**50 mL conical centrifuge tube with screw cap**

**Who and why**
- Laboratory staff measure, mix, freeze and spin liquid samples in one vessel, then throw it away.
- It is delivered shut and sterile, irradiated in its pack.

**Use targets**
- 50 mL can be read with the cap on. Marks at least every 5 mL, the lowest at 10 mL or less, right to 1 mL. The sample is visible.
- Spins full at 20,000 × g. Cavities and adapters for fast spins are cut to the finished tube's outline.
- Freezes with 50 mL of watery sample at -80 °C. Withstands steam at 121 °C, 70% ethanol and bleach.
- No leak when inverted or shaken.
- Opens in gloved fingers with at most 0.5 N·m, in at most two turns.
- The sample touches no glue, ink or metal.
- Empty mass with cap: at most 14 g.

**Must fit existing "tube 50" ware**
- Length with cap: 114 to 117 mm.
- Rack holes of 30.2 to 31 mm and block holes of 29.8 mm.
- Conical seat 15 mm high, 70° included.
- Cap 34 to 35.5 mm across and at most 14 mm high, for grippers. Neighbouring tubes stand 36 mm apart.

**Business**
- 10 million a year.
- Factory cost, packed and sterile: at most 0.12 USD.

**Maker**
- An injection moulder of laboratory ware.
- No hot runners in the shop.
- No hand work on single pieces.

**Design reasoning**

**1. What the spin asks of the wall**

A full tube has a mass of about 62 g: 50 g of water and 12 g of plastic. At 20,000 × g it presses on its seat with 0.062 × 9.81 × 20,000 = 12.2 kN.

The liquid stands 86 mm above the shoulder of the cone, so the pressure there is 1000 × 196,000 × 0.086 = 16.9 MPa. A free-standing 1 mm wall on a 12.75 mm bore radius would see about 215 MPa. Polypropylene (PP) yields near 30 MPa.

- *A wall that carries itself* would be more than 6 mm thick and leave less than half the volume.
- *A thin wall backed by the cavity* wins. If the cavity follows cone and barrel within 0.15 mm a side, the wall stretches about 0.15 / 14 = 1.1% before it is held.

The tube is therefore a liner, and its fast-spin rating depends on that fit.

**2. Getting 50 mL below the cap**

The block hole limits the outside and the length is fixed, so draft and wall compete for volume. The barrel tapers from 29.7 mm at the rim to 27.5 mm at the cone, 0.63° a side, with a 1.0 mm wall. The 50 mL mark then lies 100.7 mm above the tip, and the cap's edge is at 102.5 mm.

- Draft of 1° a side would release more easily, but only about 48 mL would fit below the cap.
- A 1.3 mm wall would leave under 49 mL.

To the brim the tube holds about 58 mL. Frozen, 50 mL of water becomes about 54.5 mL, so the ice has room.

**3. One plastic for both pieces**

- Polystyrene is clear and cheap but softens below 121 °C.
- Polycarbonate survives the heat, but at its density the 12 g product becomes 16 g, and the resin costs more.
- Polyethylene would seal softly as a cap but is too near its melting range in the steriliser.

Both pieces are medical PP, the tube clear and the cap pale grey. The cost aim settles this against polycarbonate.

**4. Sealing without a third piece**

A liner or O-ring would add a piece, an assembly step and another material against the sample. The cost aim rules it out.

A seal on the rim alone depends on how hard the cap was tightened, and PP relaxes. So the cap carries a plug ring, 4.5 mm deep, 0.6 mm thick at its root and 0.4 mm at its nose. A round bead at the nose measures 27.91 mm across, in a bore of 27.61 mm at that depth.

- The 0.3 mm interference leaves 0.1 mm when bead and bore are each 0.1 mm on the loose side.
- The bead sits 3.9 mm below the rim and the mouth's lead-in is 2 mm deep, so the bead is on plain bore more than 1.5 mm before the cap seats.
- The ring is thinner than the neck, so it does most of the bending.
- A ring of 0.8 and 0.5 mm would press with about 110 N at 0.3 mm, and at the tightest fit its drag alone would be about 0.5 N·m, all that opening may take. Stiffness goes roughly with thickness to the power of 1.5, so the thinner ring has (0.5 / 0.65)^1.5 = 0.67 of it. As the neck gives a little too, 0.73 is reckoned: about 80 N, and a drag of 0.2 × 80 × 0.014 = 0.22 N·m.
- Pressure inside pushes the ring outwards, onto the bore.

The crowned rim meets the cap's ceiling as stop and second seal.

**5. A thread that starts square and ends soon**

The cap's height is used up as 1.2 mm of top, 1.5 mm of neck above the thread, 9 mm of thread and 1.8 mm of flared mouth: 13.5 mm.

A single start of 3 mm pitch would need three turns over that thread, and it catches on one side only. Two starts give a 6 mm lead, so the cap is free after 1.5 turns and is drawn down on opposite sides.

The lead angle is about 3.6°. With PP on PP at a friction of 0.2 (11°), the thread holds without a catch.

The thread is round and shallow, 31.5 mm over the neck's crests. It is drawn plain, with its form given by its sizes. Below the mouth's lead-in, the neck keeps its full 1 mm wall beneath it.

**6. Turning it in gloves**

Closing to 0.45 N·m on a 17.5 mm radius takes 26 N at the cap's edge. The skirt therefore has 60 lengthwise recesses 0.4 mm deep, in six repeats of four narrow grooves and six wide flutes. At 35 mm across, the cap leaves 1 mm to its neighbour when both tubes stand centred in their holes.

**7. A scale that cannot drift**

Ink alone would sit wherever the printing fixture put it. The 19 marks, every 2.5 mL from 5 to 50 mL, are engraved by the mould and then inked. Their heights are worked out from the inside shape. The cone holds 3.1 mL, so all of them fall on the barrel.

They are only 0.03 mm deep because the barrel leaves its cavity lengthwise. Shrinkage of about 1.6% clears 0.016 mm, and the remaining 0.014 mm squeezes the 1 mm wall by 1.4%.

**Making**

- **Tube:** injection moulded, with one long core, a one-piece barrel cavity and two splits at the neck thread. Blow moulding would leave the inside of the barrel, and so the scale, to air pressure. The gate is central in the tip, so the flow does not push the core aside. The marks are flamed, inked and cured.
- **Cap:** injection moulded, gated in the middle of the top. A centre pin draws first, which lets the plug ring flex inwards. The threaded sleeve then unscrews while the flutes hold the cap in its cavity. Stripping the bead strains the ring by 0.15 / 14 = 1.1%.
- **Gates:** cold sprues leave a stub, so each gate sits in a recess, 0.5 mm deep in the tube and 0.3 mm in the cap.
- **Bought parts:** none, apart from resin, colour, ink and packs.

**Assembly**

1. Mould both pieces and let them shrink.
2. Inspect rims, gates, threads and walls.
3. Ink and cure the scale.
4. Hold the tube, set the cap on from above and screw it down by machine to 0.45 N·m.
5. Test samples for leaks, volume and spin strength.
6. Pack, seal and irradiate.

**Check against the brief**

| Target | Verdict |
|---|---|
| 50 mL readable with cap on | Not yet: the mark is in sight, 1.8 mm below the cap's edge, but no figure names it; figures must be added to the model's scale |
| Marks | Met: every 2.5 mL, from 5 mL; long ones every 5 mL, without figures |
| Right to 1 mL | To be tested; 0.1 mm on the bore shifts 50 mL by about 0.4 mL |
| Sample visible | Met: clear PP |
| 20,000 × g | To be tested, in a close-fitting cavity only |
| Room for ice | Met: about 58 mL against 54.5 mL |
| -80 °C, 121 °C, ethanol, bleach, irradiation | PP chosen for heat and liquids, but brittle at -80 °C and aged by irradiation; to be tested, with the inked scale |
| No leak | To be tested |
| At most 0.5 N·m to open | Not shown: freshly shut an estimated 0.38 N·m, or 0.43 with bead and bore at their tight limits, but at a friction of 0.27 instead of 0.2 the tight bead alone drags 0.5; to be tested, also after standing shut, estimated 0.2 N·m |
| At most two turns | Met: 1.5 |
| No glue, ink or metal on the sample | Met: bare PP inside, ink outside |
| At most 14 g | Met: about 12 g |
| Length 114 to 117 mm | Met: 116 mm |
| Rack and block holes | Met: 29.43 mm at the cap's edge, 0.37 mm under the tightest hole |
| Conical seat | Met: 15 mm, 70° |
| Cap size | Met: 35 × 13.5 mm |
| 36 mm spacing | Met for centred tubes, with 1 mm between caps; in 31 mm holes the barrels have 1.6 mm of play, so leaning caps can touch |
| 0.12 USD | Not costed; served by two pieces, PP, the thin wall and no separate seal; resin, moulding, inking, packing and irradiation must be priced before release |
| Delivered shut and sterile | Shut by machine; the dose must be set and sterility tested |
| No hot runners, no hand work on single pieces | Cold sprues; machines for gate cutting, inspection, inking and packing are still to be planned |

**Trade-offs accepted**

- A plain hole only racks the tube. Unbacked, by the same hoop sum, the wall reaches 30 MPa at roughly 2,800 × g. Faster, without a cavity or adapter cut to its outline, it can burst and spray the sample. Before release, the cap's top must carry a moulded limit for unbacked spins. This need is missed: the figure has to come from burst tests on irradiated tubes and lie below that speed, and the model's cap has no limit on it yet.
- At full speed the 3 g cap presses on the rim with about 590 N. On the crown's 0.23 mm flat that is some 28 MPa, so the crown may flatten. This stays open until spun tubes are tested for leaks; if they fail, a narrower lead-in must widen the crown.
- With bead and bore both at their tight limits, the interference is 0.5 mm and the drag about 0.37 N·m. Only 0.08 of the 0.45 N·m closing torque then reaches thread and rim. They ask about 0.7 of their share back on opening, so such a cap, freshly shut, takes 0.37 + 0.7 × 0.08 = 0.43 N·m. At the nominal 0.3 mm it takes 0.22 + 0.7 × 0.23 = 0.38 N·m. Shut to 0.6 N·m, the tight cap would take 0.53 and miss the target, so the ring must become thinner or the tight limits closer.
- The thin ring and the low closing torque cost sealing force. At 0.1 mm of interference the bead presses with about 27 N all round, where a ring of 0.8 and 0.5 mm would give 37 N, so leaks must be tested at 0.1 mm.
- There is no vent. In the steriliser the cap must stand half a turn open, which leaves the bead about 0.1 mm clear all round, but only about 0.015 mm at the tight limits. Venting must be tested there, and the pack must state the opening.
- A gate stub may stand up to 0.1 mm proud of its recess and must be watched. On the tube it would hold the tip off its seat, so it must be cut shorter or the recess made deeper.
- The tube does not stand by itself.

design.py (build123d, millimetres) builds the pieces and their assembly, and ends with product, the parts list, where each made piece names the folder of its shop programs. Its other words: bodies: what moves as one, the first standing still; joints: a tree, each at 0 in the pose drawn; holds_by: the pair that keeps a setting, or hand, or load; stops: copies that meet at the end of a range; order: each copy with the way it comes from, and how far; show: about six seconds of the product at work; stands: false if it is held, hung or bolted down; comes_out: pulls right out; tube: a soft hose that may be pinched shut; yearly: how many are made in a year; spec: the ratings, loads, sizes and flows of such a product.

FILE: design.py
"""50 mL conical centrifuge tube with a flat, plug-sealing screw cap."""
import math

from build123d import *


# Tube; barrel, cone and length fit racks and rotors of the "tube 50" standard
LENGTH = 116  # with the cap
RIM_D = 29.7
SHOULDER_D, SHOULDER_R = 27.5, 2
CONE_H, CONE_ANGLE = 15, 70
TIP_R = 1.5
WALL = 1.0
ROOT_R = 0.25  # small inside corners of both pieces
DIMPLE_D, DIMPLE_H = 3.2, 0.5  # recess that keeps the gate off the tip's face
FLOOR_R = 2.5  # blends the cone into a flat floor, where the pellet gathers
MOUTH_LEAD, MOUTH_H, MOUTH_R = 0.5, 2, 2  # lead-in for the plug, blended into the bore
RIM_R = 0.15  # the crowned rim is the stop, the second seal and the pouring lip

# The maker's own closure thread: right hand, round and shallow, no ISO form; drawn plain
THREAD_D, PITCH, STARTS = 31.6, 3, 2  # nominal, between the neck's size and the cap's
CREST_D, CAP_BORE = 31.5, 31.65  # over the neck's crests; the cap's at its ceiling, widening to its mouth
THREAD_DEPTH = 0.9  # it stands on the neck's full wall
CAP_THREAD_DEPTH = 0.8  # the cap's crests clear the neck by 0.2 a side
TURNS = 1.5  # from the seat until the cap is free
PILOT_H = 1.5  # plain neck above the thread

# Volume scale, in mL; its arcs run anticlockwise, in degrees from +x
FIRST_MARK, LAST_MARK, MARK_STEP = 5, 50, 2.5
TICK_W, TICK_DEPTH = 0.4, 0.03  # engraved and inked
TICK_START, SHORT_ARC, LONG_ARC = -30, 35, 65

# Cap; its outside fits the "tube 50" standard
CAP_D, CAP_H, CAP_EDGE_R = 35, 13.5, 1.2
CAP_DRAFT = 0.5
BAND_H, BAND_R = 1, 0.3
CAP_TOP = 1.2
CAP_DIMPLE_H = 0.3  # recess that keeps the gate off the top
CEILING_R = 0.6  # the corner that carries the thread's pull to the rim
CAP_LEAD = 0.5  # flare of the skirt below its thread

# Grip: each sector has a group of narrow grooves and a group of wide flutes
SECTORS, GRIP_ANGLE = 6, 12.5
GROOVES, GROOVE_STEP, GROOVE_R, GROOVE_DEPTH, GROOVE_BLEND = 4, 4, 0.35, 0.4, 0.2
FLUTES, FLUTE_R, FLUTE_DEPTH, FLUTE_BLEND = 6, 1.2, 0.4, 0.35

# Plug seal: a tapered ring that hangs from the cap's ceiling and bears on the bore with a round bead at its nose
PLUG_H, PLUG_ROOT, PLUG_TIP, PLUG_DRAFT = 4.5, 0.6, 0.4, 0.5
BEAD_W, BEAD_H = 1.2, 0.15
PLUG_PRESS = 0.3  # on the diameter; 0.1 is left with bead and bore both at their loose limits

LEAD = PITCH * STARTS
THREAD_L = TURNS * LEAD
RIM_Z = LENGTH - CAP_TOP
CAP_Z = LENGTH - CAP_H
THREAD_TOP = RIM_Z - PILOT_H
NECK_Z = THREAD_TOP - THREAD_L
FLOOR = DIMPLE_H + WALL
CEILING = CAP_H - CAP_TOP
FLARE_H = NECK_Z - CAP_Z
NOSE_Z = CEILING - PLUG_H
SEAL_DEPTH = PLUG_H - BEAD_W / 2  # of the bead's crest below the rim
BARREL_SLOPE = (RIM_D - SHOULDER_D) / 2 / (RIM_Z - CONE_H)
CONE_SLOPE = math.tan(math.radians(CONE_ANGLE / 2))
TIP_D = SHOULDER_D - 2 * CONE_H * CONE_SLOPE
FLOOR_D = TIP_D + 2 * (FLOOR * CONE_SLOPE - WALL * math.hypot(1, CONE_SLOPE))
KNEE_Z = CONE_H + WALL * math.tan(math.radians(CONE_ANGLE / 4))  # where cone and bore meet inside


def barrel_r(z):
    return SHOULDER_D / 2 + (z - CONE_H) * BARREL_SLOPE


def bore_r(z):
    return barrel_r(z) - WALL


def cap_bore_r(z):
    return CAP_BORE / 2 + (CEILING - z) * math.tan(math.radians(CAP_DRAFT))


def level(ml):
    """Height at which the tube holds so many mL: the cone, then a frustum of the bore."""
    knee = bore_r(KNEE_Z)
    in_cone = math.pi * (knee**3 - (FLOOR_D / 2) ** 3) / (3 * CONE_SLOPE)
    r = (knee**3 + 3 * BARREL_SLOPE * (1000 * ml - in_cone) / math.pi) ** (1 / 3)
    return KNEE_Z + (r - knee) / BARREL_SLOPE


def blend(sketch, r, z, radius):
    """Rounds the corner of a half section at (r, z)."""
    fillet(sketch.vertices().sort_by_distance((r, z, 0))[0], radius)


def arc_r(width, depth):
    """Radius of a round recess of this width and depth."""
    return (width**2 / 4 + depth**2) / (2 * depth)


SEAL_D = 2 * bore_r(RIM_Z - SEAL_DEPTH) + PLUG_PRESS  # over the bead
NOSE_D = SEAL_D - 2 * BEAD_H


def make_tube():
    thread_roots = [(barrel_r(z), z) for z in (NECK_Z - THREAD_DEPTH / 2, THREAD_TOP + THREAD_DEPTH / 2)]
    dimple_r = arc_r(DIMPLE_D, DIMPLE_H)
    with BuildPart() as tube:
        # Cone, barrel and threaded neck
        with BuildSketch(Plane.XZ) as outside:
            Polygon((0, 0), (TIP_D / 2, 0), (SHOULDER_D / 2, CONE_H), thread_roots[0], (CREST_D / 2, NECK_Z),
                    (CREST_D / 2, THREAD_TOP), thread_roots[1], (RIM_D / 2, RIM_Z), (0, RIM_Z), align=None)
            blend(outside, TIP_D / 2, 0, TIP_R)
            blend(outside, SHOULDER_D / 2, CONE_H, SHOULDER_R)
            for root in thread_roots:
                blend(outside, *root, ROOT_R)
        revolve(axis=Axis.Z)
        # Bore, with a flat floor and a lead-in for the plug
        with BuildSketch(Plane.XZ) as inside:
            lead_z = RIM_Z - MOUTH_H
            Polygon((0, FLOOR), (FLOOR_D / 2, FLOOR), (bore_r(KNEE_Z), KNEE_Z), (bore_r(lead_z), lead_z),
                    (bore_r(RIM_Z) + MOUTH_LEAD, RIM_Z), (0, RIM_Z), align=None)
            blend(inside, FLOOR_D / 2, FLOOR, FLOOR_R)
            blend(inside, bore_r(KNEE_Z), KNEE_Z, SHOULDER_R - WALL)
            blend(inside, bore_r(lead_z), lead_z, MOUTH_R)
        revolve(axis=Axis.Z, mode=Mode.SUBTRACT)
        # Crowned rim
        fillet(tube.edges().group_by(Axis.Z)[-1], RIM_R)
        # Gate recess
        with Locations((0, 0, DIMPLE_H - dimple_r)):
            Sphere(dimple_r, mode=Mode.SUBTRACT)
        # Ticks, long and short in turn, so shallow that the wall's own shrink and give clear the cavity
        heights = [level(FIRST_MARK + i * MARK_STEP) for i in range(round((LAST_MARK - FIRST_MARK) / MARK_STEP) + 1)]
        for marks, arc in ((heights[::2], LONG_ARC), (heights[1::2], SHORT_ARC)):
            with BuildSketch(Plane.XZ.rotated((0, 0, TICK_START))):
                with Locations([(barrel_r(z), z) for z in marks]):
                    Trapezoid(TICK_W + 2 * TICK_DEPTH, 2 * TICK_DEPTH, 45, rotation=90)
            revolve(axis=Axis.Z, revolution_arc=arc, mode=Mode.SUBTRACT)
    return tube.part


def make_cap():
    radius = CAP_D / 2
    sector = 360 / SECTORS
    flute_step = (sector - GROOVES * GROOVE_STEP) / FLUTES
    grooves = [(i - (GROOVES - 1) / 2) * GROOVE_STEP for i in range(GROOVES)]
    flutes = [sector / 2 + (i - (FLUTES - 1) / 2) * flute_step for i in range(FLUTES)]
    root_r = NOSE_D / 2 + (PLUG_H - BEAD_W) * math.tan(math.radians(PLUG_DRAFT))
    dimple_r = arc_r(DIMPLE_D, CAP_DIMPLE_H)
    dimple_z = CAP_H - CAP_DIMPLE_H + dimple_r
    with BuildPart() as cap:
        # Ribbed skirt, drafted from the band to the top
        with BuildSketch(Plane.XY.offset(BAND_H)) as grip:
            Circle(radius)
            for angles, r, depth, edge_r in ((flutes, FLUTE_R, FLUTE_DEPTH, FLUTE_BLEND), (grooves, GROOVE_R, GROOVE_DEPTH, GROOVE_BLEND)):
                with Locations([Rot(Z=a) for a in angles]), PolarLocations(radius - depth + r, SECTORS):
                    Circle(r, mode=Mode.SUBTRACT)
                fillet(grip.vertices(Select.LAST).filter_by(lambda v: math.isclose(math.hypot(v.X, v.Y), radius, abs_tol=1e-4)), edge_r)
        extrude(amount=CAP_H - BAND_H)
        draft(cap.faces().filter_by(GeomType.CYLINDER), Plane.XY.offset(BAND_H), CAP_DRAFT)
        # Rounded top edge
        with BuildSketch(Plane.XZ) as outline:
            Rectangle(radius, CAP_H, align=Align.MIN)
            blend(outline, radius, CAP_H, CAP_EDGE_R)
        revolve(axis=Axis.Z, mode=Mode.INTERSECT)
        # Plain band at the mouth
        with BuildSketch(Plane.XZ) as band:
            Rectangle(radius, BAND_H, align=Align.MIN)
            blend(band, radius, 0, BAND_R)
        revolve(axis=Axis.Z)
        # Threaded bore with a flared mouth; the plug ring and its bead stay standing in it
        with BuildSketch(Plane.XZ) as inside:
            Polygon((0, 0), (cap_bore_r(FLARE_H) + CAP_LEAD, 0), (cap_bore_r(FLARE_H), FLARE_H),
                    (cap_bore_r(CEILING), CEILING), (0, CEILING), align=None)
            blend(inside, cap_bore_r(CEILING), CEILING, CEILING_R)
            nose, waist = (NOSE_D / 2, NOSE_Z), (NOSE_D / 2, NOSE_Z + BEAD_W)
            plug_roots = [(root_r - PLUG_ROOT, CEILING), (root_r, CEILING)]
            with BuildLine():
                Polyline(nose, (NOSE_D / 2 - PLUG_TIP, NOSE_Z), *plug_roots, waist)
                ThreePointArc(waist, (SEAL_D / 2, CEILING - SEAL_DEPTH), nose)
            make_face(mode=Mode.SUBTRACT)
            for corner in (*plug_roots, waist):
                blend(inside, *corner, ROOT_R)
            # A low dome keeps the top's full thickness under the gate
            with Locations((0, dimple_z)):
                Circle(dimple_r + CAP_TOP, mode=Mode.SUBTRACT)
        revolve(axis=Axis.Z, mode=Mode.SUBTRACT)
        # Gate recess
        with Locations((0, 0, dimple_z)):
            Sphere(dimple_r, mode=Mode.SUBTRACT)
    return cap.part


if __name__ == "__main__":
    assembly = Compound(children=[
        Location((0, 0, 0)) * make_tube(),  # Tube-1
        Location((0, 0, CAP_Z), (0, 0, GRIP_ANGLE)) * make_cap(),  # Cap-1
    ])

OPEN = 360 * TURNS  # the thread lets go, and the cap is lifted straight off
THREAD = {"d": THREAD_D, "pitch": PITCH, "starts": STARTS}
NECK_THREAD = {"male": True, **THREAD, "depth": THREAD_DEPTH, "from": [0, 0, NECK_Z], "to": [0, 0, THREAD_TOP]}
CAP_THREAD = {"male": False, **THREAD, "depth": CAP_THREAD_DEPTH, "from": [0, 0, FLARE_H], "to": [0, 0, CEILING]}

# Handling, in N and N mm: the hand sets the torque on the seat, and the bead drags while it is in the bore
CAP_N, TUBE_N, SAMPLE_N = 0.03, 0.12, 0.49  # weights of the cap, the capped tube and 50 mL of water
LIFT = 10  # takes the loose cap clear of the rim
SHUT_TORQUE, FREE_TORQUE = 450, 5
BEAD_N, FRICTION = 80, 0.2  # the bead's load on the bore, all round; PP on PP
SETTLED = 0.6  # share of a preload that PP keeps after standing shut
DRAG = round(FRICTION * BEAD_N * SEAL_D / 2)
PLUG_OUT = 360 * (SEAL_DEPTH - MOUTH_H) / LEAD  # the bead reaches the lead-in
PLUG_FREE = PLUG_OUT + 40
OPENING = [[0, 0], [2, SHUT_TORQUE / 2], [10, SETTLED * DRAG], [PLUG_OUT, SETTLED * DRAG], [PLUG_FREE, FREE_TORQUE], [OPEN, FREE_TORQUE]]
CLOSING = [[OPEN, FREE_TORQUE], [PLUG_FREE, FREE_TORQUE], [PLUG_OUT, DRAG], [10, DRAG], [0, SHUT_TORQUE]]
ON_CAP = {"grip": "Cap-1", "at": [CAP_D / 2, 0, CAP_Z + CAP_H / 2], "source": "worked"}
ON_BARREL = {"grip": "Tube-1", "at": [barrel_r(LENGTH / 2), 0, LENGTH / 2], "source": "worked"}
ON_THREAD = {**ON_CAP, "joint": "unscrew", "hold": "Tube-1", "by": [["Cap-1", "Tube-1"]]}
ON_NECK = {**ON_CAP, "mate": "tube neck", "hold": "Tube-1"}

product = {
    "name": "50 mL conical centrifuge tube with screw cap",
    "yearly": 10_000_000,
    "pieces": {
        "Tube": {"folder": "tube", "material": "PP medical", "finish": "clear", "threads": [NECK_THREAD]},
        "Cap": {"folder": "cap", "material": "PP medical", "finish": "#d4d4d4 plastic", "threads": [CAP_THREAD]},
    },
    "bodies": {"tube": ["Tube-1"], "cap": ["Cap-1"]},
    "joints": [{"name": "unscrew", "type": "screw", "on": "tube", "moves": "cap", "at": [0, 0, RIM_Z], "axis": [0, 0, 1],
                "pitch": LEAD, "range": [0, OPEN], "comes_out": True, "holds_by": ["Cap-1", "Tube-1"]}],
    "stops": [{"joint": "unscrew", "at": 0, "between": ["Cap-1", "Tube-1"]}],
    "order": [{"put": ["Tube-1"]}, {"put": ["Cap-1"], "from": [0, 0, 1], "travel": CAP_H}],
    "show": [{"move": {"unscrew": OPEN}, "seconds": 3}, {"move": {"unscrew": 0}, "seconds": 3}],
    "stands": False,
    "spec": {
        "size": [CAP_D, CAP_D, LENGTH], "grams": 12,
        "mates": [["Tube-1", "tube 50"]],
        "wetted": ["Tube-1", "Cap-1"], "meets": ["water", "ethanol", "bleach", "autoclave"],
        "range_c": [-80, 121],  # it is steamed with the cap half a turn open: the bead is then free, and the thread's play vents it
        "rcf": 20000,  # in a rotor cavity or adapter that follows cone and barrel within 0.15 a side; a plain hole only racks it
        "flows": [{"of": "water", "in": [0, 0, CONE_H], "out": [CAP_D, 0, RIM_Z], "open": {"unscrew": OPEN}, "shut": {"unscrew": 0}}],
        "acts": [  # a full tube is taken out, emptied and put back; lifts in N, turns and the tilt in N mm
            {"act": "tube from hole", "mate": "tube 50 hole", **ON_CAP, "by": ["weight of the sample"],
             "curve": [[0, TUBE_N + SAMPLE_N], [CAP_Z, TUBE_N + SAMPLE_N]]},
            {"act": "screw cap open", "from": 0, "to": OPEN, **ON_THREAD, "curve": OPENING},
            {"act": "lift cap off", **ON_NECK, "curve": [[0, CAP_N], [LIFT, CAP_N]]},
            {"act": "pour", "mate": "beaker", **ON_BARREL, "curve": [[0, 0], [30, 0.2], [70, 3.5], [90, 0], [120, 0]]},
            {"act": "set cap on", **ON_NECK, "curve": [[LIFT, -CAP_N], [0, -CAP_N]]},
            {"act": "screw cap close", "from": OPEN, "to": 0, **ON_THREAD, "curve": CLOSING},
            {"act": "tube into hole", "mate": "tube 50 hole", **ON_CAP, "curve": [[CAP_Z, -TUBE_N], [0, -TUBE_N]]},
        ],
    },
}
